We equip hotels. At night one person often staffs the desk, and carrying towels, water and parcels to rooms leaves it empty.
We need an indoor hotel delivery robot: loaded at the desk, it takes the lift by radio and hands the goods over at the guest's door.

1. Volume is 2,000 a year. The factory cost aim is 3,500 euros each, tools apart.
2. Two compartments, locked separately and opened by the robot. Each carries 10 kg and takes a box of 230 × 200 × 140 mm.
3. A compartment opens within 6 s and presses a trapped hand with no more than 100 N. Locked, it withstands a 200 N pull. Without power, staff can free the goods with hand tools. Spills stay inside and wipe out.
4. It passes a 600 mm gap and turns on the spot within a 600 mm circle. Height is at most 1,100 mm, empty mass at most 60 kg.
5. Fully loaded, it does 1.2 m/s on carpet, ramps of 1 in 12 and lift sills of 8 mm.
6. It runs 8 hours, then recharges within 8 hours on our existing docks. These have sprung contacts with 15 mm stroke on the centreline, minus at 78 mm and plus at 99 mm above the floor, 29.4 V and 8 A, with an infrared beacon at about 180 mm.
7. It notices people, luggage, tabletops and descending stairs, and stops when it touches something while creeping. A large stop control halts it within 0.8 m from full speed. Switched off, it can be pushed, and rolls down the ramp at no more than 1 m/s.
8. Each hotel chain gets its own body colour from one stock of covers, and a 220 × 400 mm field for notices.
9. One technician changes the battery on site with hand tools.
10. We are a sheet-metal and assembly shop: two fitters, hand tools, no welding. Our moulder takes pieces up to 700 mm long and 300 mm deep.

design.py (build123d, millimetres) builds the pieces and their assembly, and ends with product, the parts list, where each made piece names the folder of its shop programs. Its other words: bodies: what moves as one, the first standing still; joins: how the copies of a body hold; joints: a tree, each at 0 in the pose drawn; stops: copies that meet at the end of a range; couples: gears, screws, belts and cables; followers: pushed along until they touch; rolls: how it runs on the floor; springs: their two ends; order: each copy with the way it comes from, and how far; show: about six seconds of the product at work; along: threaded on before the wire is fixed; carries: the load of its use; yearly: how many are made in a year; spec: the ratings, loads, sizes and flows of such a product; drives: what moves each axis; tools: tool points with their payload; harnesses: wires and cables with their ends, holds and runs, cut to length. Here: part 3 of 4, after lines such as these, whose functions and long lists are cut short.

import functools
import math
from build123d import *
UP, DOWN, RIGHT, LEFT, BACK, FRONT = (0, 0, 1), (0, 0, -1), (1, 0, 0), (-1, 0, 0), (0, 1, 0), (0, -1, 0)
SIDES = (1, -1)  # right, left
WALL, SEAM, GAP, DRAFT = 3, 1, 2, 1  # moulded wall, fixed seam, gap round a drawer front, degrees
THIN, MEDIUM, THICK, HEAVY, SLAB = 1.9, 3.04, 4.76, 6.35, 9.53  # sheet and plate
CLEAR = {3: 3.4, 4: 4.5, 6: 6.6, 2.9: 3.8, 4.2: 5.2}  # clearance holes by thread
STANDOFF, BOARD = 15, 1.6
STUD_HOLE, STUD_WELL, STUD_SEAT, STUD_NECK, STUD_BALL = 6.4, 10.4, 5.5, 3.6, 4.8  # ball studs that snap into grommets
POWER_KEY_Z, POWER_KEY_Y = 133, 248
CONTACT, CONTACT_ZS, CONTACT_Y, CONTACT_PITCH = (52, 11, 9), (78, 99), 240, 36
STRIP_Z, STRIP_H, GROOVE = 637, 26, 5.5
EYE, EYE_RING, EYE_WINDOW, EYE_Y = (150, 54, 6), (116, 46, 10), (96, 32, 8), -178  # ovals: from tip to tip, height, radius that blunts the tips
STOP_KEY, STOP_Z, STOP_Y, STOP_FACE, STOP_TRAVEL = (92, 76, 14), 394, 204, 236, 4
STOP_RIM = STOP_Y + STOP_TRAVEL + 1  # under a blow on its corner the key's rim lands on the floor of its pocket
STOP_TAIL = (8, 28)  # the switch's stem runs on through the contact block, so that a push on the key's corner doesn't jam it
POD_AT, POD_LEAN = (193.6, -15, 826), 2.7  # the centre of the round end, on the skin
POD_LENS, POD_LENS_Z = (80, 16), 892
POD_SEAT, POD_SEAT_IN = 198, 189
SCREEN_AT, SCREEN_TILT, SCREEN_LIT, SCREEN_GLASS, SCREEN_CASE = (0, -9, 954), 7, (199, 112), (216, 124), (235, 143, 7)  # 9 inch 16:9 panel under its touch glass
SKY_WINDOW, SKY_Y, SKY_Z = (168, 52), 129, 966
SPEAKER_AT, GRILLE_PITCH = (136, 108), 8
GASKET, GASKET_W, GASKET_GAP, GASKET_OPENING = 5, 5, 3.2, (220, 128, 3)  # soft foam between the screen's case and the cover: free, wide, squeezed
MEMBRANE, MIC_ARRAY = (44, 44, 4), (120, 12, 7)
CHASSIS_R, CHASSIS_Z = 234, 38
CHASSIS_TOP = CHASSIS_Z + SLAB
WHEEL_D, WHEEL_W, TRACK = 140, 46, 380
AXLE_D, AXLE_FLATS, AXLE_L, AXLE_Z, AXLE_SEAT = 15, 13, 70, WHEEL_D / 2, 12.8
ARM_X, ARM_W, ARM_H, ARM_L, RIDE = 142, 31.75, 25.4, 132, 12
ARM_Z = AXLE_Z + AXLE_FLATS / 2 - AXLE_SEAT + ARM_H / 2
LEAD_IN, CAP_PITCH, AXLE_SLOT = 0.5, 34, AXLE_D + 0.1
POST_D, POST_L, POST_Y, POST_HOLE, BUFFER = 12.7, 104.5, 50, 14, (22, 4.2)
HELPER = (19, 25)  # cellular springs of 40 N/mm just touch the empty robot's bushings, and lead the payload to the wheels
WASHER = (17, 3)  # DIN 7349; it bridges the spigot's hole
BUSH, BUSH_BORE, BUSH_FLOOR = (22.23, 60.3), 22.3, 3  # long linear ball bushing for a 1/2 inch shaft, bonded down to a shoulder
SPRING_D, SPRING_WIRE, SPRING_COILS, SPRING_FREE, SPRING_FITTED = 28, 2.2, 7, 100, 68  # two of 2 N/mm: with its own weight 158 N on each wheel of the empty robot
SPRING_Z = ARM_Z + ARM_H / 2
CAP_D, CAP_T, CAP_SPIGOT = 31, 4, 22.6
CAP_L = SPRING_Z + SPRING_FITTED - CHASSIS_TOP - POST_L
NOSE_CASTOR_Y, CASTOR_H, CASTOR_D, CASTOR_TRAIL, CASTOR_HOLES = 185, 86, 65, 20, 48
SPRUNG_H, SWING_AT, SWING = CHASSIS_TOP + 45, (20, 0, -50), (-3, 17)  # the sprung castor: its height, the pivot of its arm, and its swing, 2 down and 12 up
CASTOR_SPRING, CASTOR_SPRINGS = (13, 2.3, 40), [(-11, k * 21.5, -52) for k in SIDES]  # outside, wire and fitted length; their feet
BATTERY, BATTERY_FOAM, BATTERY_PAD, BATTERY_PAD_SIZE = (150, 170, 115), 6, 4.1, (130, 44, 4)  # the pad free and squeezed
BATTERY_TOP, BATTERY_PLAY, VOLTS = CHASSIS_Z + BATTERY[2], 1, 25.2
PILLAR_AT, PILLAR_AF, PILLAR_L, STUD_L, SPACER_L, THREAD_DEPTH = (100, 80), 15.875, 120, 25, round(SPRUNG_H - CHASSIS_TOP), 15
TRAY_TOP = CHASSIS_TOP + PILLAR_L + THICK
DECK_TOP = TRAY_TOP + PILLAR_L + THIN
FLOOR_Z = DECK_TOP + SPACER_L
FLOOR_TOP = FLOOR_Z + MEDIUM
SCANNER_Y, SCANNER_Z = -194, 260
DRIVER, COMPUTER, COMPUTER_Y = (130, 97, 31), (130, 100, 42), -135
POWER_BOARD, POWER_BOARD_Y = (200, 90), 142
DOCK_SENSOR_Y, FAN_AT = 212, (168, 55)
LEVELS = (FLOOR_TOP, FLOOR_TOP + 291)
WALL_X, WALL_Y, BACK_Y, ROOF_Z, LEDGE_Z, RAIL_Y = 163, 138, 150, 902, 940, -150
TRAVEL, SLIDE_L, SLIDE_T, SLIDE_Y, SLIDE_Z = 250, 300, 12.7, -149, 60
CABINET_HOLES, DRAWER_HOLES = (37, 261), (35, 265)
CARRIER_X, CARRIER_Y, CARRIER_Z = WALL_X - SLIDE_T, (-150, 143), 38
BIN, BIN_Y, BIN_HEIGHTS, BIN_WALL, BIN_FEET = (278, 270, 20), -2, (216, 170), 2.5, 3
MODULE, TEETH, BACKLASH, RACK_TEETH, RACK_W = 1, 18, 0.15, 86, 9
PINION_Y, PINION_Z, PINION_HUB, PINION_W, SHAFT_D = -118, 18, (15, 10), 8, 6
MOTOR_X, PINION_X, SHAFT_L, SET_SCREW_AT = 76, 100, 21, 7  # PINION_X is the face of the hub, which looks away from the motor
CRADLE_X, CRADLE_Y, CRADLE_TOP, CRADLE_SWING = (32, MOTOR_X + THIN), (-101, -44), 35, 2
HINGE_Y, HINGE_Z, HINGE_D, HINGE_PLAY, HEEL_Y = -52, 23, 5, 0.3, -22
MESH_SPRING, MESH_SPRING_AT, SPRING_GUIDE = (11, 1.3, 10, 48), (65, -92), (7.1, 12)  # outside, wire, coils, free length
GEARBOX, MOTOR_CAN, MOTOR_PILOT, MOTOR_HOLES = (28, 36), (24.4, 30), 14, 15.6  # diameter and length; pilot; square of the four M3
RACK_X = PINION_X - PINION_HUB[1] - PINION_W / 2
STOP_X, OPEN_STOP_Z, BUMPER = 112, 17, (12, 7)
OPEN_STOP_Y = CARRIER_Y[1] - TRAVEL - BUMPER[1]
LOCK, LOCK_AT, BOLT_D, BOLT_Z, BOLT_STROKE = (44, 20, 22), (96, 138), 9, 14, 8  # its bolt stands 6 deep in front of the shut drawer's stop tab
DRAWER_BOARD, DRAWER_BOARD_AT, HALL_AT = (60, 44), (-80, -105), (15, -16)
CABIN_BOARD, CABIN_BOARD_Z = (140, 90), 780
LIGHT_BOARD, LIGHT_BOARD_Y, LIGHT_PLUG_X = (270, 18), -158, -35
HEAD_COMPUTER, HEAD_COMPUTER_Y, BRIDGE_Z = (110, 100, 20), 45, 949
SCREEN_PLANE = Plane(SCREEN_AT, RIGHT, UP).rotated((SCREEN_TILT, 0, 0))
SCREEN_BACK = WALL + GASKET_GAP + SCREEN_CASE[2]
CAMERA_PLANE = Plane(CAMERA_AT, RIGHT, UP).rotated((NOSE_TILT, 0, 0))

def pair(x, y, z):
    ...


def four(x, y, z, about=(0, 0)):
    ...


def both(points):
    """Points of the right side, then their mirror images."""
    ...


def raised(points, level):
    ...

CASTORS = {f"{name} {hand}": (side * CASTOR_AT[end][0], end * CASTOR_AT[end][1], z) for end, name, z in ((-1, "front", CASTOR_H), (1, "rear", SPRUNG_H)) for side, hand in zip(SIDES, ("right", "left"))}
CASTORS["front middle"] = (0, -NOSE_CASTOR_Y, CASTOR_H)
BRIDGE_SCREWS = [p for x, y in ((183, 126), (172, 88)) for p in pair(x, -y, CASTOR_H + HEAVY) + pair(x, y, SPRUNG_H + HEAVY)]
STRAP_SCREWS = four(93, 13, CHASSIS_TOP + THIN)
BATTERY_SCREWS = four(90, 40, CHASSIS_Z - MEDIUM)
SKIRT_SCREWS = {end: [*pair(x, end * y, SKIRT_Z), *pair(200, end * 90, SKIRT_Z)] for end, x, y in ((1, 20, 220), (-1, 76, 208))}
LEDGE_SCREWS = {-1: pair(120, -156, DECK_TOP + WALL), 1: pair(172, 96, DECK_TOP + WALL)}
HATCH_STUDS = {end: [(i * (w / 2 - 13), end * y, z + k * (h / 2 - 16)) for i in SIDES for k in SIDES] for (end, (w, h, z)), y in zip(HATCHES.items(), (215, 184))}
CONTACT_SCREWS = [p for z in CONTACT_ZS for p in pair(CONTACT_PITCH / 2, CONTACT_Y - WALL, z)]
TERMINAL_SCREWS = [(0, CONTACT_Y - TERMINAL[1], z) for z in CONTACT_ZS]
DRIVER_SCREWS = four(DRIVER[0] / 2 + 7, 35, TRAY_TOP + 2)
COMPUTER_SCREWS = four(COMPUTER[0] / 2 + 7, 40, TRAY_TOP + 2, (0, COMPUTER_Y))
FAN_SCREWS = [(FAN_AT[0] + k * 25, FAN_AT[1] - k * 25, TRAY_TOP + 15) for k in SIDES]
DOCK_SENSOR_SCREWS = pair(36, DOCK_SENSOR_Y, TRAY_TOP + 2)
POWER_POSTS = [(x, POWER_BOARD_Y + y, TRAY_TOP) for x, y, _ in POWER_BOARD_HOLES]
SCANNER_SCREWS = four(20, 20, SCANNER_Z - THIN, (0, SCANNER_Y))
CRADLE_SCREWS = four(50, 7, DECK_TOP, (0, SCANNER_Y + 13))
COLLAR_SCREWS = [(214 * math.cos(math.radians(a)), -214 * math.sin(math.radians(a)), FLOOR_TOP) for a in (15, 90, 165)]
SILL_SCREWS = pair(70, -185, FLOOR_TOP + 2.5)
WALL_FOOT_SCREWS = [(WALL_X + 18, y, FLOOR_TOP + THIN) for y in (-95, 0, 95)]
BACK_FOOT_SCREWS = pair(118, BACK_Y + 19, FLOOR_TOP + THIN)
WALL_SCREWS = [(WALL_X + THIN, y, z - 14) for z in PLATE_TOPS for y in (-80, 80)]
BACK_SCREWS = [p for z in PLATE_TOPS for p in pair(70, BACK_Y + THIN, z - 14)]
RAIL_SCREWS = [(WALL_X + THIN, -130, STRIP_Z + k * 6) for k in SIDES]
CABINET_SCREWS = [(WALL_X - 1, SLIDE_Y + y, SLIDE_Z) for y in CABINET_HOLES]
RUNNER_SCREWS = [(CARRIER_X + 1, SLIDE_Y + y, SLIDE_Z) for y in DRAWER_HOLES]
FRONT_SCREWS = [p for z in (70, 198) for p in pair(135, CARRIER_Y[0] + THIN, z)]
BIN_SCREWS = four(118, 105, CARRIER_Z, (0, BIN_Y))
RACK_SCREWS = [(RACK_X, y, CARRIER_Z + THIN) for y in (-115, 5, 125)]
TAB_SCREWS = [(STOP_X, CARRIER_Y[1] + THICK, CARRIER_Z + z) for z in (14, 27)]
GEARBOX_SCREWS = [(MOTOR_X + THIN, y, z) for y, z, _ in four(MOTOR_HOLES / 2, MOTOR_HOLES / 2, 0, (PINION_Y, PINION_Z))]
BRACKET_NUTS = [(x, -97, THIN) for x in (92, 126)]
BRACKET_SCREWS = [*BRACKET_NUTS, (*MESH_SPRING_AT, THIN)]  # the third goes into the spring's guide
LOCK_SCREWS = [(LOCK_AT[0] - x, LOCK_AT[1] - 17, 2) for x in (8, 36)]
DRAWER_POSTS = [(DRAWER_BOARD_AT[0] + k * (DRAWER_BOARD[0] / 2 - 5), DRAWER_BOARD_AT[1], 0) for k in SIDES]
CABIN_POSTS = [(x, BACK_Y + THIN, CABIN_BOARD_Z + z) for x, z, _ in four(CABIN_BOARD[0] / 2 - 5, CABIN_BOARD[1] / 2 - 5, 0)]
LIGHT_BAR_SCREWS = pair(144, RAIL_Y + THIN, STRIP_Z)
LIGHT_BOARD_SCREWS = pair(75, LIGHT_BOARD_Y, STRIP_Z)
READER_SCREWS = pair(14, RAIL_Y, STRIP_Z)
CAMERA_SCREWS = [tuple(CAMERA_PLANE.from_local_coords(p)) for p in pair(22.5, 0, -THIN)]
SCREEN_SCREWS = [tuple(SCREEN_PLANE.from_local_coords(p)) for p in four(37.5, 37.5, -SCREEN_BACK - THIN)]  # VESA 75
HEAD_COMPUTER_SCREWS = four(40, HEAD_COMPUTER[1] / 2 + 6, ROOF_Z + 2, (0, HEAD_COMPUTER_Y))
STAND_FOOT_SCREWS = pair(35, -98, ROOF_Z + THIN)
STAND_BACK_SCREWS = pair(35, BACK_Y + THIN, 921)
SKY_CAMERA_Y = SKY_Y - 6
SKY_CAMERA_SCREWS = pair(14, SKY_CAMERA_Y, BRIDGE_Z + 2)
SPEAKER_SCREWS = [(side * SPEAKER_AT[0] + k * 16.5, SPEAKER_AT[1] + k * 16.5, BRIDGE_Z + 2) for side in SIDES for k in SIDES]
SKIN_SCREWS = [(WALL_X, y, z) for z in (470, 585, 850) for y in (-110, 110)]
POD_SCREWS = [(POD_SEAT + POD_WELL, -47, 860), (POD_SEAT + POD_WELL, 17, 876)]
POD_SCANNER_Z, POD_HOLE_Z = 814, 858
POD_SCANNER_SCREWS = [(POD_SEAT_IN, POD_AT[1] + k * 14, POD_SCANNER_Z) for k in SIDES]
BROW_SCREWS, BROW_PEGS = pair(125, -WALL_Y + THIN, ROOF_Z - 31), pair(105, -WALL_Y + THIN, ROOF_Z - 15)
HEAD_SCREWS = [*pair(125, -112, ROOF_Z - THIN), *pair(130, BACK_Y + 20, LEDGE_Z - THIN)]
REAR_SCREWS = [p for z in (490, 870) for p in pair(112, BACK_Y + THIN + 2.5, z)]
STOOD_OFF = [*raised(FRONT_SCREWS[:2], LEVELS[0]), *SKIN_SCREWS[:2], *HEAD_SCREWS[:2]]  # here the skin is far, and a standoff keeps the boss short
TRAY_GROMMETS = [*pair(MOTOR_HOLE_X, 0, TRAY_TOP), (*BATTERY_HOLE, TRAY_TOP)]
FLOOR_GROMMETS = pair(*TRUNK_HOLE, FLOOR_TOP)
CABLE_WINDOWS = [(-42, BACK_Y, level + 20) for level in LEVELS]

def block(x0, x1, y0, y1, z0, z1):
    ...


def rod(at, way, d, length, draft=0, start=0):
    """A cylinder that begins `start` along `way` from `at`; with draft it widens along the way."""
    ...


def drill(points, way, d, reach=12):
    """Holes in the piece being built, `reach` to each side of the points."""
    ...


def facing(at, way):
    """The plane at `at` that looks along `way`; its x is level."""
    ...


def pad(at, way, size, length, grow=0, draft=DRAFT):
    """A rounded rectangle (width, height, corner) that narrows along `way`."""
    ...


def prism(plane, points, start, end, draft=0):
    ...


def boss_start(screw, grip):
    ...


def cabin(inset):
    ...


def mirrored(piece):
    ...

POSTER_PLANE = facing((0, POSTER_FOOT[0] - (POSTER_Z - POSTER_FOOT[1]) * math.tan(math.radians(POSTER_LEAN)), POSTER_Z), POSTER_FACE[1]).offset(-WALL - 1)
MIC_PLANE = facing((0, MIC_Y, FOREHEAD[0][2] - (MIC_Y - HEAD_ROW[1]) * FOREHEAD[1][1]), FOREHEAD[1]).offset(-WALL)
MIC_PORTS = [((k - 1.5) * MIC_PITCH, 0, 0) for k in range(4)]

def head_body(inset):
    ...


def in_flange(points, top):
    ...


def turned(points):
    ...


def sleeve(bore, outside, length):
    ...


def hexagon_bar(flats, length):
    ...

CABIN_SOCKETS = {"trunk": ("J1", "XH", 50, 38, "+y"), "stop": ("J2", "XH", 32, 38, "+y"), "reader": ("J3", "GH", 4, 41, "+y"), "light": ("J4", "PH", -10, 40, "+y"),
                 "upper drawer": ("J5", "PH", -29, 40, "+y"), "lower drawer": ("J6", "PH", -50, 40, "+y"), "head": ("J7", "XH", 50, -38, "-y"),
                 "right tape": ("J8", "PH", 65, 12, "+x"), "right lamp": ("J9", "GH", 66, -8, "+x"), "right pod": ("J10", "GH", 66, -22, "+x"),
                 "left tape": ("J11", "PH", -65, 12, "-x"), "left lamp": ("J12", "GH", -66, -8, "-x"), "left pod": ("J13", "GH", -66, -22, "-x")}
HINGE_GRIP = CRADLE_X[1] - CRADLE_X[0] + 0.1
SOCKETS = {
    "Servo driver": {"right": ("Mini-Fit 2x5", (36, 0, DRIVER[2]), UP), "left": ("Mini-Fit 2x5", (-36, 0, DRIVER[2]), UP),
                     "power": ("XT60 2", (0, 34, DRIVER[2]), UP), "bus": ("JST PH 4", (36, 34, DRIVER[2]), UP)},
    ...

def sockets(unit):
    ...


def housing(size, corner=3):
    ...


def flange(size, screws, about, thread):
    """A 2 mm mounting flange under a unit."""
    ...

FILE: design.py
def make_head_computer():
    with BuildPart() as unit:
        housing(HEAD_COMPUTER)
        flange((94, HEAD_COMPUTER[1] + 22), HEAD_COMPUTER_SCREWS, (0, HEAD_COMPUTER_Y), 3)
        sockets("Head computer")
    return unit.part


def make_dock_sensor():
    with BuildPart() as unit:
        housing((60, 16, 14), 2)
        flange((82, 10), DOCK_SENSOR_SCREWS, (0, DOCK_SENSOR_Y), 3)
        add([rod((x, 8, 7), BACK, 6, 3) for x in (-20, 0, 20)])
        sockets("Dock sensor")
    return unit.part


def make_laser_scanner():
    with BuildPart() as unit:
        housing((60, 60, 30), 12)
        add(turned([(0, 30), (29.5, 30), (28.5, 64), (26.5, 66), (0, 66)]))
        add([rod((x, y - SCANNER_Y, 0), UP, 3, 6) for x, y, _ in SCANNER_SCREWS], mode=Mode.SUBTRACT)
        sockets("Laser scanner")
    return unit.part


def make_pod_scanner():
    with BuildPart() as unit:
        housing((38, 38, 17), 6)
        add(turned([(0, 17), (17.6, 17), (17.2, 33), (16, 34), (0, 34)]))
        add([rod(p, UP, 3, 9) for p in pair(14, 0, 0)], mode=Mode.SUBTRACT)
    return unit.part


def make_pod_lamp():
    with BuildPart() as unit:
        housing((40, 10, 4), 2)
        add([block(x - 2.5, x + 2.5, -2.5, 2.5, 4, 5) for x in (-13, 0, 13)])
    return unit.part


def make_code_reader():
    with BuildPart() as unit:
        add([block(-19, 19, 0, 10, -11, 11), rod((0, 0, 0), FRONT, 8, 22)])
        add([rod((x, 0, 0), BACK, 3, 6) for x, _, _ in READER_SCREWS], mode=Mode.SUBTRACT)
        sockets("Code reader")
    return unit.part


def make_depth_camera():
    with BuildPart() as unit:
        housing((90, 18, 20), 1.5)
        add([rod((x, -9, 10), BACK, 9, 1) for x in (-28, 0, 28)], mode=Mode.SUBTRACT)
        add([rod((x, 0, 0), UP, 3, 6) for x, _, _ in CAMERA_SCREWS], mode=Mode.SUBTRACT)
        sockets("Depth camera")
    return unit.part


def make_ceiling_camera():
    with BuildPart() as unit:
        housing((20, 20, 9), 2)
        flange((36, 10), SKY_CAMERA_SCREWS, (0, SKY_CAMERA_Y), 3)
        add(rod((0, 0, 9), UP, 13, 6))
        sockets("Ceiling camera")
    return unit.part


def make_touch_screen():
    with BuildPart() as unit:
        add(pad((0, 0, -SCREEN_BACK), UP, (*SCREEN_CASE[:2], 4), SCREEN_CASE[2], draft=0))
        add(pad((0, 0, -0.3), DOWN, (*SCREEN_GLASS, 2), WALL + GASKET_GAP, draft=0))
        add(pad((0, 0, 0), DOWN, (*SCREEN_LIT, 1), 1.3, 1.1, draft=0), mode=Mode.SUBTRACT)
        add(block(54, 80, -20, 20, -SCREEN_BACK - 10, -SCREEN_BACK))  # its controller
        add([rod(p, UP, 4, 5) for p in four(37.5, 37.5, -SCREEN_BACK)], mode=Mode.SUBTRACT)
        sockets("Touch screen")
    return unit.part


def make_screen_glass():
    with BuildPart() as glass:
        add(pad((0, 0, -0.3), DOWN, (*SCREEN_LIT, 1), 1, draft=0))
    return glass.part


def make_speaker():
    with BuildPart() as unit:
        housing((40, 40, 2))
        add(turned([(0, 0), (18, 0), (13, -8), (15, -8), (15, -18), (0, -18)]))
        add(turned([(0, 2), (17, 2), (6, -4), (0, -2)]), mode=Mode.SUBTRACT)  # cone
        drill(four(16.5, 16.5, 0), UP, 3.2, 3)
    return unit.part


@functools.cache
def make_right_membrane():
    """It lies in the crease of the head cover, under a grille."""
    with BuildPart() as membrane:
        add((pad((*SPEAKER_AT, BRIDGE_Z), UP, MEMBRANE, 30, draft=0) & head_body(WALL)) - head_body(WALL + 0.4))
    return membrane.part


def make_left_membrane():
    return mirrored(make_right_membrane())


def make_microphone_array():
    with BuildPart() as unit:
        add(pad((0, 0, 0), DOWN, (*MIC_ARRAY[:2], 1), MIC_ARRAY[2], draft=0))
        drill(MIC_PORTS, UP, 3, 1)
        sockets("Microphone array")
    return unit.part


def make_fan():
    with BuildPart() as unit:
        housing((60, 60, 15), 4)
        drill([(0, 0, 0)], UP, 57, 15)
        drill(four(25, 25, 0), UP, CLEAR[4], 15)
        add([rod((0, 0, 0), UP, 26, 14), block(-29, 29, -1.5, 1.5, 0, 2), block(-1.5, 1.5, -29, 29, 0, 2)])
        with Locations((0, 0, 8.5)), PolarLocations(19, 7):
            Box(16, 12, 1, rotation=(40, 0, 0))
    return unit.part


def make_stop_switch():
    bore, floor = STOP_TAIL[0] / 2 + 0.05, -STOP_TAIL[1] - STOP_TRAVEL - 1
    return turned([(0, -36), (10, -36), (10, -14), (11, -14), (11, 0), (14.5, 0), (14.5, 5), (6.1, 5), (6.1, -4), (8.1, -4), (8.1, -6 - STOP_TRAVEL),
                   (bore, -6 - STOP_TRAVEL), (bore, floor), (0, floor)])


def make_stop_stem():
    top = STOP_FACE - STOP_Y - 2.5
    tail, end = STOP_TAIL[0] / 2, -STOP_TAIL[1]
    return turned([(0, end), (tail, end), (tail, -6), (8, -6), (8, -4), (6, -4), (6, top - 0.2 / math.tan(math.radians(DRAFT))), (5.8, top), (0, top)])


def panel_nut(thread, flats):
    with BuildPart() as nut:
        add(hexagon_bar(flats, 3))
        Hole(thread / 2)
    return nut.part


def make_stop_nut():
    return panel_nut(22, 25)


def make_power_key():
    return turned([(0, -24), (7, -24), (7, -14), (8, -14), (8, 0), (9, 0), (8.2, 1.8), (6, 1.8), (6, 1.2), (0, 1.2)])


def make_power_key_nut():
    return panel_nut(16, 19)


def make_gear_motor():
    """Planetary gearbox with its motor; the shaft leaves along z."""
    with BuildPart() as unit:
        add([rod((0, 0, 0), UP, MOTOR_PILOT, 2), rod((0, 0, 0), DOWN, *GEARBOX), rod((0, 0, -GEARBOX[1]), DOWN, *MOTOR_CAN)])
        chamfer(unit.edges().sort_by(Axis.Z)[-1], 0.3)
        drill([(0, 0, 0)], UP, SHAFT_D + 0.1, 22)
        add([rod(p, DOWN, 3, 5) for p in four(MOTOR_HOLES / 2, MOTOR_HOLES / 2, 0)], mode=Mode.SUBTRACT)
    return unit.part


def make_gear_motor_shaft():
    with BuildPart() as shaft:
        add(rod((0, 0, -21.8), UP, SHAFT_D, 21.8 + SHAFT_L))
        chamfer(shaft.edges().filter_by(GeomType.CIRCLE), 0.4)
        add(block(2.5, 4, -3, 3, 3, SHAFT_L), mode=Mode.SUBTRACT)
    return shaft.part


def make_drawer_lock():
    """The solenoid's case; the bolt leaves along x."""
    long, wide, high = LOCK
    with BuildPart() as case:
        add([block(-long, 0, -wide / 2, wide / 2, 0, high), block(-long, 0, -wide / 2 - 13, 0, 0, 2)])
        add([rod((0, 0, BOLT_Z), LEFT, BOLT_D + 0.2, 16 + BOLT_STROKE), rod((0, 0, BOLT_Z), LEFT, 4.2, long)], mode=Mode.SUBTRACT)
        drill([(x - LOCK_AT[0], y - LOCK_AT[1], 0) for x, y, _ in LOCK_SCREWS], UP, CLEAR[4])
    return case.part


def make_lock_bolt():
    with BuildPart() as bolt:
        add([rod((-16, 0, BOLT_Z), RIGHT, BOLT_D, 26), rod((0, 0, BOLT_Z), LEFT, 4, LOCK[0]), rod((-LOCK[0], 0, BOLT_Z), LEFT, 6, 6), rod((-LOCK[0] - 6, 0, BOLT_Z), LEFT, 14, 3)])  # bolt, stem, neck and knob
        add(prism(Plane.XY, [(1.5, -5), (12, -5), (12, 5.5)], 0, LOCK[2]), mode=Mode.SUBTRACT)  # the closing drawer pushes it back by this bevel
    return bolt.part


def slide_channel(height, web, lip, turned_in, back, front):
    low, deep = min(web, lip), abs(lip - web)
    with BuildPart() as rail:
        with BuildSketch(Plane.YZ.offset(back)):
            with Locations((0, low + deep / 2)):
                Rectangle(height, deep)
                Rectangle(height - 2, deep - 2, mode=Mode.SUBTRACT)
                with Locations((0, 1 if web < lip else -1)):
                    Rectangle(height - 2 - 2 * turned_in, deep, mode=Mode.SUBTRACT)
        extrude(amount=front - back)
    return rail.part


def ball_rows(apart, start, length, d):
    return [rod((start, k * apart / 2, 7.6), LEFT, d, length) for k in SIDES]


def make_cabinet_rail():
    with BuildPart() as rail:
        add(slide_channel(35, 0, SLIDE_T - 1.8, 1.5, -SLIDE_L, 0))
        add(ball_rows(30.5, 0, SLIDE_L, 3.3), mode=Mode.SUBTRACT)
        add(block(-SLIDE_L, 3 - SLIDE_L, -6, 6, 0, 4.6))  # the stop at the back
        drill([(-x, 0, 0) for x in CABINET_HOLES], UP, CLEAR[4])
    return rail.part


def make_middle_rail():
    with BuildPart() as rail:
        add(slide_channel(28, 3.4, SLIDE_T - 1.4, 1.5, 3 - SLIDE_L, -1))
        drill([(-x, 0, 0) for x in CABINET_HOLES], UP, 10)
        add(ball_rows(30.5, -156, 132, 3.2) + ball_rows(23.5, -12, 132, 3.2))  # the rows of balls, as bars
    return rail.part


def make_drawer_rail():
    with BuildPart() as rail:
        add(slide_channel(21, SLIDE_T, 5.2, 0, 3 - SLIDE_L, 0))
        add(ball_rows(23.5, 0, SLIDE_L, 3.3), mode=Mode.SUBTRACT)
        drill([(-x, 0, SLIDE_T) for x in DRAWER_HOLES], UP, CLEAR[4])
    return rail.part


def make_screw(d, length):
    """ISO 7380."""
    head, high, key = {3: (5.7, 1.65, 2), 4: (7.6, 2.2, 2.5), 6: (10.5, 3.3, 4)}[d]
    with BuildPart() as screw:
        add(turned([(0, -length), (0.4 * d, -length), (d / 2, 0.1 * d - length), (d / 2, 0), (head / 2, 0), (head / 2, 0.2 * high), (0.4 * head, 0.65 * high), (0.65 * key, high), (0, high)]))
        add(hexagon_bar(key, high).moved(Location((0, 0, 0.35 * high))), mode=Mode.SUBTRACT)
    return screw.part


def make_washer():
    return sleeve(6.4, *WASHER)


def make_tapping_screw(d, length):
    with BuildPart() as screw:
        add(turned([(0, -length), (0.1 * d, -length), (d / 2, 0.8 * d - length), (d / 2, 0), (0.95 * d, 0), (0.95 * d, 0.48 * d), (0.62 * d, 0.83 * d), (0, 0.83 * d)]))
        with Locations((0, 0, 0.83 * d)):
            Box(0.9 * d, 0.2 * d, d, mode=Mode.SUBTRACT)
            Box(0.2 * d, 0.9 * d, d, mode=Mode.SUBTRACT)
    return screw.part


def make_set_screw(d, length):
    with BuildPart() as screw:
        add(rod((0, 0, 0), DOWN, d, length))
        chamfer(screw.edges().filter_by(GeomType.CIRCLE), 0.1 * d)
        add(hexagon_bar(d / 2, d).moved(Location((0, 0, -d / 2))), mode=Mode.SUBTRACT)
    return screw.part


# ---------------------------------------------------------------- where each copy sits

PLACES = {}  # piece: the place of each of its copies
HOME = [Location()]


def place(piece, places=HOME):
    """Adds copies of a piece, and gives their names."""
    known = PLACES.setdefault(piece, [])
    known += places
    return [f"{piece}-{k + 1}" for k in range(len(known) - len(places), len(known))]


def stand(piece, points, way=UP):
    """Copies whose z points along `way`."""
    return place(piece, [facing(p, tuple(way)).location for p in points])


def on_side(points, side):
    return [(side * x, y, z) for x, y, z in points]


def put(copies, way=UP, travel=60):
    return {"put": copies, "from": list(way), "travel": travel}


def drive_in(*sets):
    """A step for each set of screws, along their own axis."""
    return [put(copies, Plane(PLACES[piece][int(number) - 1]).z_dir, 28 if "x2" in piece else 18)
            for copies in sets for piece, number in [copies[0].rsplit("-", 1)]]


def drive_inside(copies, way):
    """Screws under the roof; they and their driver come in through the upper drawer's opening, 265 high."""
    return {"put": copies, "path": [list(Vector(way) * 18), [0, 0, -80], [0, -150, 0]]}


def group(name, steps, way, travel):
    return [{"group": name, "steps": steps}, put(["@" + name], way, travel)]


def group_along(name, steps, *path):
    return [{"group": name, "steps": steps}, {"put": ["@" + name], "path": list(path)}]


def mounted_board(piece, posts, middle, way=UP):
    """A circuit board on standoffs: its name, and the steps that fit it."""
    lift = lambda points, by: [Vector(p) + Vector(way) * by for p in points]
    board = stand(piece, lift([middle], STANDOFF), way)
    return board[0], [*drive_in(stand("Standoff", posts, way)), put(board, way, 20), *drive_in(stand("Screw M3x6", lift(posts, STANDOFF + BOARD), way))]


BODIES, JOINTS, JOINS, STOPS, COUPLES, FOLLOWERS, SPRINGS, DRIVES, WHEELS = {"frame": []}, [], [], [], [], [], [], [], []


def joint(name, kind, on, copies, at, axis, **more):
    BODIES[name] = copies
    JOINTS.append({"name": name, "type": kind, "on": on, "moves": name, "at": list(at), "axis": list(axis), **more})


def join(copies, to, how):
    JOINS.extend([copy, to[0], how] for copy in copies)
    return copies


def clinch(sheet, *sets):
    """Steps that press nuts into a sheet. A set: thread, points, the way from them to the nuts, and how far."""
    return [put(join(stand(f"Clinch nut M{thread}", [Vector(p) + Vector(way) * far for p in points], way), sheet, "press"), way, 5) for thread, points, way, far in sets]


def with_nuts(sheet, sets, way=UP, travel=60):
    return group(f"{sheet[0]} with nuts", [put(sheet), *clinch(sheet, *sets)], way, travel)


def inserts(shell, screws, way, grip=THIN, side=1):
    """Steps that melt inserts into a shell's bosses, and screw standoffs into those that have one. `way` leads from the screws to the right shell."""
    mouths = lambda points: on_side([Vector(p) + Vector(way) * boss_start(p, grip) for p in points], side)
    out, far = (-side * way[0], -way[1], -way[2]), [p for p in screws if p in STOOD_OFF]
    steps = [put(join(stand("Insert M3", mouths(screws), out), shell, "press"), out, 12)]
    return steps + drive_in(stand("Standoff", mouths(far), out)) if far else steps

def put_in(steps):
    return [copy for step in steps for copy in step["put"]]


def inward_nuts(points, far):
    return [(4, on_side(points, side), (-side, 0, 0), far) for side in SIDES]


def flange_nuts(top):
    return [*inward_nuts(in_flange(WALL_SCREWS, top), 2 * THIN), (4, in_flange(BACK_SCREWS, top), FRONT, 2 * THIN)]


def rigid_castor(name, top, axle):
    plate, fork, wheel = place("Castor plate", [top]), place("Castor fork", [top]), stand("Castor wheel", [axle], RIGHT)
    joint(f"{name} swivel", "hinge", "frame", fork, top.position, UP)
    joint(f"{name} castor", "hinge", f"{name} swivel", wheel, axle, RIGHT)
    return plate + fork + wheel


def sprung_castor(name, top, axle):
    plate, yoke, arm = (place(f"Sprung castor {part}", [top]) for part in ("plate", "yoke", "arm"))
    wheel, feet = stand("Sprung castor wheel", [axle], RIGHT), [(top * Pos(p)).position for p in CASTOR_SPRINGS]
    springs = stand("Sprung castor spring", feet)
    joint(f"{name} swivel", "hinge", "frame", yoke + springs, top.position, UP)
    joint(f"{name} swing", "hinge", f"{name} swivel", arm, (top * Pos(SWING_AT)).position, RIGHT, range=list(SWING))
    joint(f"{name} castor", "hinge", f"{name} swing", wheel, axle, RIGHT)
    STOPS.extend({"joint": f"{name} swing", "at": angle, "between": arm + yoke} for angle in SWING)
    SPRINGS.extend({"copy": spring, "from": [f"{name} swing", list(foot)], "to": [f"{name} swivel", list(foot + (0, 0, CASTOR_SPRING[2]))]} for spring, foot in zip(springs, feet))
    return plate + yoke + arm + springs + wheel


def castor_bridge(end, name, castor, height, pillar):
    steps, feet = [put(place("Castor bridge", [Location((0, 0, height), (0, 0, 90 - 90 * end))]))], [p for p in BRIDGE_SCREWS if p[1] * end > 0]
    for corner, (x, y, z) in CASTORS.items():
        if y * end > 0:
            parts = castor(corner, Location((x, y, z), (0, 0, -90)), (x, y + CASTOR_TRAIL, CASTOR_D / 2))
            WHEELS.append([f"{corner} castor", parts[-1]])
            steps += [put(parts, DOWN), put(stand("Screw M6x8", four(CASTOR_HOLES / 2, CASTOR_HOLES / 2, z - 2, (x, y)), DOWN), DOWN, 80)]
    return [put(stand(pillar, [(x, y, CHASSIS_TOP) for x, y, _ in feet])), *drive_in(stand("Screw M6x20", [(x, y, CHASSIS_Z) for x, y, _ in feet], DOWN)),
            *group(f"{name} castors", steps, UP, 100), *drive_in(stand("Screw M6x16", feet))]


def wheel_unit(side, hand):
    """Hub motor, sprung arm and its two posts."""
    out, x, centre = (side, 0, 0), side * ARM_X, (side * TRACK / 2, 0, AXLE_Z)
    on_posts = lambda z: [(x, k * POST_Y, z) for k in SIDES]
    cap_z, top = AXLE_Z - AXLE_FLATS / 2 - SLAB, CHASSIS_TOP + POST_L
    stator, drum, magnets, cover, tyre = (stand(f"Hub {part}", [centre], out) for part in ("stator", "drum", "magnets", "cover", "tyre"))
    bearings = stand("Hub bearing", [(centre[0] + side * z, 0, AXLE_Z) for z in (-20, 11)], out)
    arm, cap = stand("Suspension arm", [(x, 0, ARM_Z)]), stand("Axle cap", [(x, 0, cap_z)])
    cap_screws = stand("Screw M6x20", [(x, k * CAP_PITCH / 2, cap_z) for k in SIDES], DOWN)
    bushes = join(stand("Ball bushing", on_posts(ARM_Z - ARM_H / 2 + BUSH_FLOOR)), arm, "glue")
    posts, springs = stand("Spring post", on_posts(CHASSIS_TOP)), stand("Suspension spring", on_posts(SPRING_Z))
    lower, helpers, caps = stand("Rubber buffer", on_posts(CHASSIS_TOP)), stand("Helper spring", on_posts(top - HELPER[1])), stand("Spring cap", on_posts(top))
    JOINS.extend([buffer, post, "press"] for buffer, post in zip(lower, posts))
    rotor = drum + magnets + cover + tyre + bearings
    joint(f"{hand} arm", "slide", "frame", arm + stator + cap + cap_screws + bushes, (x, 0, ARM_Z), UP, range=[-RIDE, RIDE])  # up over a sill, down into a dip
    joint(f"{hand} wheel", "hinge", f"{hand} arm", rotor, centre, RIGHT)
    STOPS.extend([{"joint": f"{hand} arm", "at": -RIDE, "between": arm + lower[:1]}, {"joint": f"{hand} arm", "at": RIDE, "between": bushes[:1] + caps[:1]}])
    for two, low, high in ((springs, SPRING_Z, SPRING_Z + SPRING_FITTED), (helpers, top - HELPER[1], top)):
        SPRINGS.extend({"copy": spring, "from": [f"{hand} arm", list(foot)], "to": ["frame", list(head)]} for spring, foot, head in zip(two, on_posts(low), on_posts(high)))
    DRIVES.append({"joint": f"{hand} wheel", "by": stator + magnets, "rated": 5, "peak": 9, "speed": 1230})  # 205 rpm, 1.5 m/s
    WHEELS.append([f"{hand} wheel", *tyre])
    steps = [put(arm), put(bushes), put(stator + rotor, DOWN, 90), put(cap, DOWN), *drive_in(cap_screws)]
    return [put(posts), *drive_in(stand("Washer", on_posts(CHASSIS_Z), DOWN), stand("Screw M6x12", on_posts(CHASSIS_Z - WASHER[1]), DOWN)), put(lower, UP, 110),
            *group(f"{hand} wheel unit", steps, UP, 150), put(helpers), put(springs, UP, 80), put(caps), *drive_in(stand("Screw M6x20", on_posts(top + CAP_L + CAP_T)))]


def drawer_drive(level, name, rack, tab):
    """The steps that build a drawer's drive on the bench: gear motor and pinion in the cradle, and this on its bracket."""
    at = lambda *points: raised(points, level)
    axis, hub = Plane((MOTOR_X, PINION_Y, level + PINION_Z), FRONT, RIGHT), Plane((PINION_X, PINION_Y, level + PINION_Z), FRONT, LEFT)
    bracket, cradle = stand("Motor bracket", at((0, 0, 0))), stand("Motor cradle", at((0, 0, 0)))
    motor, shaft, pinion = place("Gear motor", [axis.location]), place("Gear motor shaft", [axis.location]), place("Pinion", [hub.location])
    screws, set_screw = stand("Screw M3x6", at(*GEARBOX_SCREWS), RIGHT), stand("Set screw M3x4", [hub.from_local_coords((SHAFT_D / 2 - 0.5 + 4, 0, SET_SCREW_AT))], FRONT)
    open_stop = join(stand("Bumper", at((STOP_X, OPEN_STOP_Y, OPEN_STOP_Z)), FRONT), bracket, "glue")
    foot, head = at((*MESH_SPRING_AT, THIN), (*MESH_SPRING_AT, CRADLE_TOP - THIN))
    spring = stand("Mesh spring", [foot])
    lower, upper = join(stand("Spring guide", at((*MESH_SPRING_AT, 0))), bracket, "press"), join(stand("Spring guide", at((*MESH_SPRING_AT, CRADLE_TOP)), DOWN), cradle, "press")
    pin = stand("Hinge pin", at((CRADLE_X[1], HINGE_Y, HINGE_Z)), RIGHT)
    clip = join(stand("Hinge clip", at((CRADLE_X[1] - HINGE_GRIP, HINGE_Y, HINGE_Z)), LEFT), pin, "snap")
    radius = MODULE * TEETH / 2
    joint(f"{name} cradle", "hinge", "frame", cradle + upper + motor + screws, (MOTOR_X, HINGE_Y, level + HINGE_Z), LEFT, range=[-CRADLE_SWING, CRADLE_SWING])
    joint(f"{name} pinion", "hinge", f"{name} cradle", shaft + pinion + set_screw, axis.origin, RIGHT)
    FOLLOWERS.append({"joint": f"{name} cradle", "between": pinion + rack, "toward": 1})
    SPRINGS.append({"copy": spring[0], "from": ["frame", list(foot)], "to": [f"{name} cradle", list(head)]})
    COUPLES.append({"follows": f"{name} pinion", "drive": f"{name} drawer", "ratio": math.degrees(1 / radius), "between": pinion + rack})
    STOPS.append({"joint": f"{name} drawer", "at": TRAVEL, "between": tab + open_stop})
    # 0.28 N m and 60 rpm at the pinion; the bridge limits the current to twice that torque. The gears turn back under a hand, and the lock holds the shut drawer.
    DRIVES.append({"joint": f"{name} drawer", "by": motor + shaft, "rated": round(280 / radius), "peak": round(560 / radius), "speed": int(math.tau * radius)})
    swinging = [put(cradle), put(upper, UP, 15), put(motor + shaft, LEFT), *drive_in(screws), put(pinion, RIGHT, 20), *drive_in(set_screw)]
    return [put(bracket), *clinch(bracket, (4, at(*BRACKET_NUTS), UP, 0)), put(lower, DOWN, 15), put(open_stop, BACK, 15), put(spring, UP, 30),
            *group(f"{name} cradle", swinging, UP, 40), put(pin, RIGHT), put(clip, FRONT, 12)]


def drawer(level, name, plate):
    """The steps that fit a drawer's drive and lock, its board, its slides, and the drawer itself."""
    at = lambda *points: raised(points, level)
    shut_stops = join(stand("Bumper", at(*pair(60, BACK_Y, SLIDE_Z)), BACK), ["Back wall-1"], "glue")
    carrier, rack = stand("Drawer carrier", at((0, 0, 0))), stand("Rack", at((RACK_X, 0, CARRIER_Z)))
    tub, front = stand(f"{name.title()} bin", at((0, BIN_Y, CARRIER_Z + THIN))), place(f"{name.title()} front")
    tab = stand("Stop tab", at((STOP_X, CARRIER_Y[1] + THICK, CARRIER_Z)), FRONT)
    # One magnet stands over a Hall switch when the drawer is shut, the other when it is open.
    magnets = join(stand("Magnet", at(*[(DRAWER_BOARD_AT[0] + k * HALL_AT[0], DRAWER_BOARD_AT[1] + HALL_AT[1] + TRAVEL * (k > 0), CARRIER_Z) for k in SIDES]), DOWN), carrier, "glue")
    rack_screws, bin_screws = stand("Tapping screw 2.9", at(*RACK_SCREWS)), stand("Tapping screw 4.2", at(*BIN_SCREWS), DOWN)
    front_screws, tab_screws = stand("Screw M3x8", at(*FRONT_SCREWS), BACK), stand("Screw M4x10", at(*TAB_SCREWS), BACK)
    nuts = clinch(carrier, *inward_nuts(at(*RUNNER_SCREWS), 1 + THIN), (4, at(*TAB_SCREWS), FRONT, THICK + THIN))
    in_front = inserts(front, at(*FRONT_SCREWS), FRONT)
    moving = carrier + rack + tub + front + tab + magnets + rack_screws + bin_screws + front_screws + tab_screws + put_in(nuts + in_front)
    lock, bolt = stand("Drawer lock", at((*LOCK_AT, 0))), stand("Lock bolt", at((*LOCK_AT, 0)))
    unlocked = {f"{name} lock": BOLT_STROKE}
    joint(f"{name} lock", "slide", "frame", bolt, (*LOCK_AT, level + BOLT_Z), LEFT, range=[0, BOLT_STROKE])
    joint(f"{name} drawer", "slide", "frame", moving, (0, 0, level + SLIDE_Z), FRONT, range=[0, TRAVEL], after=unlocked)
    slides, runners = [put(shut_stops, FRONT, 15)], []
    for side, hand in zip(SIDES, ("right", "left")):
        out, inward = (side, 0, 0), (-side, 0, 0)
        seat = Plane((side * WALL_X, SLIDE_Y, level + SLIDE_Z), FRONT, inward)
        cabinet, middle, runner = (place(f"{part} rail", [seat.location]) for part in ("Cabinet", "Middle", "Drawer"))
        runner_screws = stand("Screw M4x6", at(*on_side(RUNNER_SCREWS, side)), out)
        moving += runner + runner_screws
        joint(f"{name} {hand} middle rail", "slide", "frame", middle, seat.origin, FRONT, range=[0, TRAVEL / 2], after=unlocked | {f"{name} drawer": TRAVEL})  # its balls draw it along at half the drawer's speed
        slides += [put(cabinet + middle, FRONT, 320), *drive_in(stand("Screw M4x6", at(*on_side(CABINET_SCREWS, side)), inward))]
        runners += [put(runner, out), *drive_in(runner_screws)]
    drive = drawer_drive(level, name, rack, tab)
    STOPS.append({"joint": f"{name} drawer", "at": 0, "between": carrier + shut_stops[:1]})
    DRIVES.append({"joint": f"{name} lock", "by": lock + bolt, "rated": 4, "peak": 8, "speed": 100})
    screw = "Screw M4x8" if plate > THIN else "Screw M4x6"
    fitted = [*group(f"{name} drive", drive, UP, 40), *drive_in(stand(screw, [(x, y, level - plate) for x, y, _ in BRACKET_SCREWS], DOWN)), put(lock + bolt), *drive_in(stand(screw, at(*LOCK_SCREWS)))]
    whole = [put(carrier), *nuts, *runners, put(rack + magnets, DOWN), *group(f"{name} front", [put(front), *in_front], FRONT, 60),
             *drive_in(rack_screws, front_screws), put(tub, UP, 250), *drive_in(bin_screws)]
    return (fitted, mounted_board("Drawer board", at(*DRAWER_POSTS), (*DRAWER_BOARD_AT, level))[1],
            slides, [*group(f"{name} drawer", whole, FRONT, 400), {"put": tab, "path": [[0, 0, 7], [0, 60, 0]]}, *drive_in(tab_screws)])


def side_wall(side):
    nuts = [(4, on_side(raised(CABINET_SCREWS, level), side), (side, 0, 0), 1 + THIN) for level in LEVELS]
    wall = place("Side wall", [Rotation(0, 0, 90 - 90 * side)])
    return [*group_along(f"{wall[0]} with nuts", [put(wall), *clinch(wall, *nuts)], [8 * side, 0, 0], [0, 25, 20], [40 * side, 0, 20]), *drive_in(stand("Screw M4x8", on_side(WALL_FOOT_SCREWS, side)))]


def side_screws(points, sides=SIDES):
    return drive_in(*[stand("Screw M4x6", on_side(points, side), (side, 0, 0)) for side in sides])


def plate_in(name, top, steps):
    """A plate goes with its tab into the right wall, and is screwed to this and to the back wall at once."""
    return [*group_along(name, steps, [-10, 0, 0], [0, -320, 0]),
            *side_screws(in_flange(WALL_SCREWS, top), [1]), *drive_in(stand("Screw M4x6", in_flange(BACK_SCREWS, top), BACK))]


def side_skin(side, hand):
    """A side skin with its pod and light strip."""
    out, inward = (side, 0, 0), (-side, 0, 0)
    skin, pod = place(f"{hand} skin"), place(f"{hand} pod")
    tape, diffuser = join(place(f"{hand} LED tape"), skin, "glue"), join(place(f"{hand} diffuser"), skin, "glue")
    lens = join(place(f"{hand} pod lens"), pod, "glue")
    visor = join(place("Pod visor", [Location((0, (1 - side) * POD_AT[1], 0), (0, 0, 90 - 90 * side))]), pod, "glue")
    lamp = join(stand("Pod lamp", [(side * (POD_SEAT - 0.5), POD_AT[1], POD_LENS_Z - 2)], out), skin, "glue")
    scanner = stand("Pod scanner", [(side * POD_SEAT, POD_AT[1], POD_SCANNER_Z)], out)
    steps = [put(skin), *inserts(skin, SKIN_SCREWS, RIGHT, THIN, side), put(tape + lamp + scanner, out), put(diffuser, out), *drive_in(stand("Screw M3x16", on_side(POD_SCANNER_SCREWS, side), inward)),
             *group(f"{hand} pod", [put(pod), *inserts(pod, POD_SCREWS, RIGHT, 2.5, side), put(lens, inward), put(visor, DOWN, 80)], out, 60),
             put(stand("Screw M3x8", on_side(POD_SCREWS, side), inward), inward, 35)]
    return group(f"{hand} side", steps, out, 100) + drive_in(stand("Screw M3x8", on_side(SKIN_SCREWS, side), inward))


def skirt(end, name, hatch_steps=(), more=()):
    """A half skirt, then its hatch, which is pressed on from outside and prised off at its seam."""
    out, inward = (0, end, 0), (0, -end, 0)
    shell = place(f"{name} skirt")
    edge, grommets = join(place("Safety edge", [Rotation(0, 0, 90 - 90 * end)]), shell, "glue"), join(stand("Hatch grommet", HATCH_STUDS[end], out), shell, "snap")
    studs = stand("Ball stud", [(x, y + end * STUD_SEAT, z) for x, y, z in HATCH_STUDS[end]], inward)
    JOINS.extend([stud, grommet, "snap"] for stud, grommet in zip(studs, grommets))
    return [*group(f"{name} skirt", [put(shell), put(edge, out, 260), put(grommets, out, 40), *more], out, 260),
            *drive_in(stand("Screw M4x10", SKIRT_SCREWS[end], DOWN), stand("Screw M4x8", LEDGE_SCREWS[end])),
            *group(f"{name} hatch", [put(place(f"{name} hatch")), *hatch_steps, *drive_in(studs)], out, 60)]


def pillars(piece, top, deck):
    """Studs through a deck into the pillars under it, and the next pillars on them."""
    return [*drive_in(stand("Stud M6x25", four(*PILLAR_AT, top + (STUD_L - deck) / 2))), put(stand(piece, four(*PILLAR_AT, top)), UP, 20)]


LOWER_DRIVE, LOWER_BOARD, LOWER_SLIDES, LOWER_DRAWER = drawer(LEVELS[0], "lower", MEDIUM)
UPPER_DRIVE, UPPER_BOARD, UPPER_SLIDES, UPPER_DRAWER = drawer(LEVELS[1], "upper", THIN)
STOP_AT, POWER_KEY_AT = [(0, STOP_Y, STOP_Z)], (0, POWER_KEY_Y, POWER_KEY_Z)
STOP_PARTS = stand("Stop switch", STOP_AT, BACK) + stand("Stop stem", STOP_AT, BACK)
STOP_CAP = join(stand("Stop key", [(0, STOP_RIM, STOP_Z)], BACK), STOP_PARTS[1:], "glue")
joint("stop key", "slide", "frame", STOP_PARTS[1:] + STOP_CAP, STOP_AT[0], FRONT, range=[0, STOP_TRAVEL], holds_by=STOP_PARTS)

# Every machine screw, stud and set screw is bought with a locking patch
ORDER = [
    # running gear and battery
    put(place("Chassis")), *castor_bridge(-1, "front", rigid_castor, CASTOR_H, "Bridge pillar"), *castor_bridge(1, "rear", sprung_castor, SPRUNG_H, "Short pillar"),
    *wheel_unit(1, "right"), *wheel_unit(-1, "left"),
    *group("strap", [put(place("Battery strap")), put(join(stand("Battery pad", [(0, 0, BATTERY_TOP + BATTERY_PAD)], DOWN), ["Battery strap-1"], "glue"), DOWN, 120)], UP, 60),
    *drive_in(stand("Screw M4x10", STRAP_SCREWS)),
    *group("battery", [put(stand("Battery tray", [(0, 0, CHASSIS_Z - MEDIUM)])), put(stand("Battery", [(0, 0, CHASSIS_Z)]))], DOWN, 130), *drive_in(stand("Screw M4x10", BATTERY_SCREWS, DOWN)),
    put(stand("Pillar", four(*PILLAR_AT, CHASSIS_TOP))), *drive_in(stand("Screw M6x20", four(*PILLAR_AT, CHASSIS_Z), DOWN)),
    # electronics tray
    put(place("Electronics tray")), *pillars("Pillar", TRAY_TOP, THICK), put(join(stand("Tray grommet", TRAY_GROMMETS), ["Electronics tray-1"], "snap"), UP, 10),
    put(stand("Servo driver", [(0, 0, TRAY_TOP)]) + stand("Navigation computer", [(0, COMPUTER_Y, TRAY_TOP)]) + stand("Fan", [(*FAN_AT, TRAY_TOP)]) + stand("Dock sensor", [(0, DOCK_SENSOR_Y, TRAY_TOP)])),
    *drive_in(stand("Screw M4x6", DRIVER_SCREWS + COMPUTER_SCREWS), stand("Screw M4x20", FAN_SCREWS), stand("Screw M3x6", DOCK_SENSOR_SCREWS)),
    *mounted_board("Power board", POWER_POSTS, (0, POWER_BOARD_Y, TRAY_TOP))[1],
    # scanner deck and skirts
    *group("scanner deck", [put(place("Scanner deck")), *clinch(["Scanner deck-1"], (4, LEDGE_SCREWS[1] + LEDGE_SCREWS[-1], DOWN, WALL + THIN)),
                            *with_nuts(place("Scanner cradle"), [(4, CRADLE_SCREWS, DOWN, 2 * THIN)], DOWN), *drive_in(stand("Screw M4x6", CRADLE_SCREWS)),
                            put(stand("Laser scanner", [(0, SCANNER_Y, SCANNER_Z)])), *drive_in(stand("Screw M3x6", SCANNER_SCREWS, DOWN))], UP, 60),
    *pillars("Short pillar", DECK_TOP, THIN), *skirt(-1, "Front"),
    *skirt(1, "Rear", [put(join(place("Dock window"), ["Rear hatch-1"], "glue"), FRONT), put(stand("Power key", [POWER_KEY_AT], BACK), BACK),
                       put(stand("Power key nut", [(0, POWER_KEY_Y - 3.5, POWER_KEY_Z)], FRONT), FRONT)],
           [put(stand("Charging strip", [(0, CONTACT_Y, z) for z in CONTACT_ZS], BACK), BACK), *drive_in(stand("Screw M3x8", CONTACT_SCREWS, FRONT)),
            *drive_in(stand("Terminal sleeve", [(0, CONTACT_Y, z) for z in CONTACT_ZS], FRONT), stand("Screw M3x10", TERMINAL_SCREWS, FRONT))]),  # the dock's rings go on here, on the bench, and are clamped metal to metal
    # cabin frame
    *group("cabin floor", [put(place("Cabin floor")), *clinch(["Cabin floor-1"], (4, [(x, y, FLOOR_Z) for x, y, _ in both(WALL_FOOT_SCREWS) + BACK_FOOT_SCREWS + SILL_SCREWS + LOCK_SCREWS], DOWN, 0)),
                           put(place("Collar"), DOWN), *drive_in(stand("Tapping screw 2.9", COLLAR_SCREWS)),
                           put(join(stand("Floor grommet", FLOOR_GROMMETS), ["Cabin floor-1"], "snap"), UP, 10), *LOWER_DRIVE], UP, 60),
    *drive_in(stand("Screw M6x16", four(*PILLAR_AT, FLOOR_TOP))), put(place("Sill")), *drive_in(stand("Screw M4x8", SILL_SCREWS)),
    *LOWER_BOARD, *side_wall(1), *with_nuts(place("Back wall"), [(4, REAR_SCREWS, FRONT, 2.5 + THIN), (3, CABIN_POSTS, FRONT, THIN)]),
    *drive_in(stand("Screw M4x8", BACK_FOOT_SCREWS)), put(join(stand("Edge trim", CABLE_WINDOWS, BACK), ["Back wall-1"], "snap"), BACK, 10),  # a strip that grips the edge
    *plate_in("shelf", LEVELS[1], [put(place("Shelf")), *clinch(["Shelf-1"], *flange_nuts(LEVELS[1]), (3, raised(DRAWER_POSTS, LEVELS[1]), DOWN, THIN), (4, raised(LOCK_SCREWS, LEVELS[1]), DOWN, 2 + THIN)),
                                   *UPPER_DRIVE]), *UPPER_BOARD,
    *plate_in("roof", ROOF_Z, [put(place("Roof plate")), *clinch(["Roof plate-1"], *flange_nuts(ROOF_Z), (4, STAND_FOOT_SCREWS, DOWN, 2 * THIN), (3, HEAD_COMPUTER_SCREWS, DOWN, 2 + THIN)),
                    put(place("Depth camera", [CAMERA_PLANE.location])), *drive_in(stand("Screw M3x6", CAMERA_SCREWS, -CAMERA_PLANE.z_dir)),
                    put(stand("Head computer", [(0, HEAD_COMPUTER_Y, ROOF_Z)])), *drive_in(stand("Screw M3x6", HEAD_COMPUTER_SCREWS)),
                    *group("brow", [put(place("Brow")), *inserts(["Brow-1"], BROW_SCREWS, FRONT), put(join(place("Nose window"), ["Brow-1"], "glue"), BACK)], FRONT, 80),
                    *drive_in(stand("Screw M3x8", BROW_SCREWS, BACK))]),
    *side_wall(-1), *side_screws(WALL_SCREWS, [-1]), *LOWER_SLIDES, *UPPER_SLIDES,
    *group("light bar", [put(place("Light bar")), put(join(stand("Oval window", [(0, EYE_Y + 1.5, STRIP_Z)], FRONT), ["Light bar-1"], "glue"), FRONT),
                         put(stand("Light board", [(0, LIGHT_BOARD_Y, STRIP_Z)], FRONT), BACK), *drive_in(stand("Tapping screw 2.9", LIGHT_BOARD_SCREWS, BACK)),
                         *group("light rail", [put(place("Light rail")), *clinch(["Light rail-1"], *inward_nuts(RAIL_SCREWS, 2 * THIN)),
                                               put(stand("Code reader", [(0, RAIL_Y + THIN, STRIP_Z)]), BACK), *drive_in(stand("Screw M3x6", READER_SCREWS, FRONT))], BACK, 60),
                         *drive_in(stand("Tapping screw 2.9", LIGHT_BAR_SCREWS, BACK))], FRONT, 60),
    *side_screws(RAIL_SCREWS), *mounted_board("Cabin board", CABIN_POSTS, (0, BACK_Y + THIN, CABIN_BOARD_Z), BACK)[1],
    *group("screen", [put(place("Screen stand")), *clinch(["Screen stand-1"], (4, STAND_BACK_SCREWS, FRONT, 2 * THIN), (3, SPEAKER_SCREWS + SKY_CAMERA_SCREWS, DOWN, 2 + THIN)),
                      put(place("Touch screen", [SCREEN_PLANE.location]) + place("Screen glass", [SCREEN_PLANE.location])),
                      put(join(place("Screen gasket", [SCREEN_PLANE.offset(-WALL - (GASKET_GAP + GASKET) / 2).location]), ["Touch screen-1"], "glue")),
                      put(stand("Speaker", pair(*SPEAKER_AT, BRIDGE_Z)) + stand("Ceiling camera", [(0, SKY_CAMERA_Y, BRIDGE_Z)])),
                      *drive_in(stand("Screw M4x6", SCREEN_SCREWS, -SCREEN_PLANE.z_dir), stand("Screw M3x6", SPEAKER_SCREWS + SKY_CAMERA_SCREWS))], UP, 80),
    *drive_in(stand("Screw M4x6", STAND_FOOT_SCREWS), stand("Screw M4x6", STAND_BACK_SCREWS, BACK)),
    # skins, head and drawers
    *side_skin(1, "Right"), *side_skin(-1, "Left"),
    *group("head", [put(place("Head cover")), *inserts(["Head cover-1"], HEAD_SCREWS, UP),
                    put(join(place("Right membrane") + place("Left membrane") + place("Microphone array", [MIC_PLANE.location]), ["Head cover-1"], "glue"), DOWN)], UP, 80),
    drive_inside(stand("Screw M3x8", HEAD_SCREWS[:2], DOWN), DOWN), *drive_in(stand("Screw M3x8", HEAD_SCREWS[2:], DOWN)),
    put(join(stand("Head window", [(0, SKY_Y, SKY_Z)]), ["Head cover-1"], "glue")),
    *LOWER_DRAWER, *UPPER_DRAWER,
    *group("back", [put(place("Rear skin")), put(STOP_PARTS, BACK), put(stand("Stop nut", [(0, STOP_Y - WALL, STOP_Z)], FRONT), FRONT), put(STOP_CAP, BACK)], BACK, 120),
    *drive_in(stand("Screw M4x8", REAR_SCREWS, BACK)), put(join(place("Poster panel", [POSTER_PLANE.location]), ["Rear skin-1"], "glue"), BACK),  # the panel is on reclosable tape, and peels off to reach the screws
]


# ---------------------------------------------------------------- wiring
# Rails
#   VBAT    25.2 V, 15 A fuse, from the battery (Battery lead), whose own protection board reads its thermistor; a 1 milliohm shunt counts the charge
#   DOCK    29.4 V, 8 A, from the strips (Dock) through a 10 A fuse and an ideal diode: a flat or switched-off robot charges, and the strips are dead off the dock
#   +24V    4 A fuse, through the power key (Power key) to the converters, the coils of K1, K2 and K3, and the cabin board (Trunk)
#   STOP    0.75 A resettable fuse, from +24V through both contacts of the stop key (Stop): the driver's RUN input and its precharge over 4.7 ohms (Trunk)
#   DRAWER_24V  from STOP through a diode: drawer motors and locks; what a pushed drawer generates goes back to the battery, ahead of the key
#   VDRIVE  25.2 V, 12.6 A (23 A for seconds), through the 30 A relay K1 to the servo driver (Drive supply); it is measured, so K1 closes only
#           on a precharged driver, and a welded contact is found
#   +12V    3 A on the power board: navigation computer, scanner and fan; 3 A on the cabin board: head computer, tapes and lamps
#   +5V     2 A on each of the two: dock sensor; pod scanners, code reader and light board
#           fan, tapes, lamps, pod scanners and code reader have resettable fuses of 0.2 to 0.5 A
# The stop key cuts the drawers at once. It drops RUN, as the controller or its reset does, and the driver brakes at 2 m/s2 (0.75 s and 0.56 m from full
# speed) and turns its bridges off. Whatever the two do, a timer opens K1 after 1.0 s; after 1.24 s K2 and K3 change the motors over from the driver to
# resistors. So no relay can short the driver, and a robot without power is braked, rolls only slowly down a ramp, and can still be pushed.
# CAN runs on crystals and twisted pairs, and ends in 120 ohms on the power board and on the cabin board; driver and computer hang on short stubs.
# Drives and sensors
#   hub motors, Hall sensors, encoders: servo driver (Right motor, Left motor), set over CAN (Drive bus); they have no friction brake
#   gear motors: a DRV8871 bridge on each drawer board, with the Hall switches of both ends (drawer and drawer motor harnesses); the cabin board
#                reads the motor's current and reopens on a rise; a switch trips some 9 mm early, and the drawer creeps on to its bumper; one is open at a time
#   locks: two transistors on the cabin board (drawer and lock harnesses); they are shut without power, and their knobs lie behind the rear skin
#   safety edges: two inputs of the power board (Front edge, Rear edge), which stop the wheels. Backing, and where a scanner sees anything near, the robot
#                 creeps at 0.1 m/s and stops in the 3.5 mm that are left; a touch higher up is read from the wheels' current and the inertial sensor
#   laser scanner: navigation computer (Scanner); cameras, screen and speakers: head computer; the computers share the Network

HARNESSES = []
POWER, CABIN = "Power board-1", "Cabin board-1"
COLOURS = ("yellow", "green", "blue", "orange", "brown", "white", "violet", "grey", "pink", "black")


def plug(unit, socket):
    kind, at, out = SOCKETS[unit][socket]
    mouth = Plane(PLACES[unit][0] * facing(at, out).location)
    return {"on": f"{unit}-1", "by": kind, "at": list(mouth.origin), "out": list(mouth.z_dir), "row": list(mouth.x_dir)}


def header(board, ref, **more):
    return {"board": board, "ref": CABIN_SOCKETS[ref][0] if board == CABIN else ref, **more}


def lead(copy, at, out, by="lead", **more):
    return {"on": copy, "by": by, "at": list(at), "out": list(out), **more}


def ties(copy, bridges, up, along, d):
    """Cable ties that hold a bundle of diameter d on its bridges."""
    return [{"tie": copy, "at": list(Vector(p) + Vector(up) * (d / 2 + 0.1)), "along": list(along)} for p in bridges]


def taped(copy, at, along, **more):
    return {"by": "tape", "on": copy, "at": list(at), "along": list(along), **more}


def strands(nets, size, amps, loaded=2, signal=None, far=None):
    """Wires from pin to like pin; the first `loaded` carry the current."""
    colours, wires = iter(COLOURS), []
    for k, (net, other) in enumerate(zip(nets, far or nets)):
        colour = "black" if net == "GND" else "red" if net.endswith(("5V", "12V", "24V")) or net in ("VBAT", "VDRIVE") else next(colours)
        wires.append([net if net == other else f"{net}>{other}", f"a.{k + 1}", f"b.{k + 1}", f"{size if k < loaded else signal or size} {colour}", amps if k < loaded else 0.05])
    return wires


def harness(name, after, a, way, b, cut, wires, cover=None):
    """One run from end a to end b over points and holds; `cut` gives the free length after a and after each hold."""
    lengths, holds = iter(cut), {}
    via = ["a", next(lengths)]
    for stop in way:
        if isinstance(stop, dict):
            holds[f"h{len(holds) + 1}"] = stop
        via += [f"h{len(holds)}", next(lengths)] if isinstance(stop, dict) else [list(stop)]
    content = {"cables": [wires | {"from": "a", "to": "b"}]} if isinstance(wires, dict) else {"wires": wires}
    HARNESSES.append({"name": name, "after": after, "ends": {"a": a, "b": b}, "holds": holds, "runs": [{"via": via + ["b"], "cover": cover} if cover else via + ["b"]], **content})


def inside_skin(side, y, z, depth):
    return side * max(p.X for p, _ in cabin(depth).find_intersection_points(Axis((0, y, z), RIGHT))), y, z
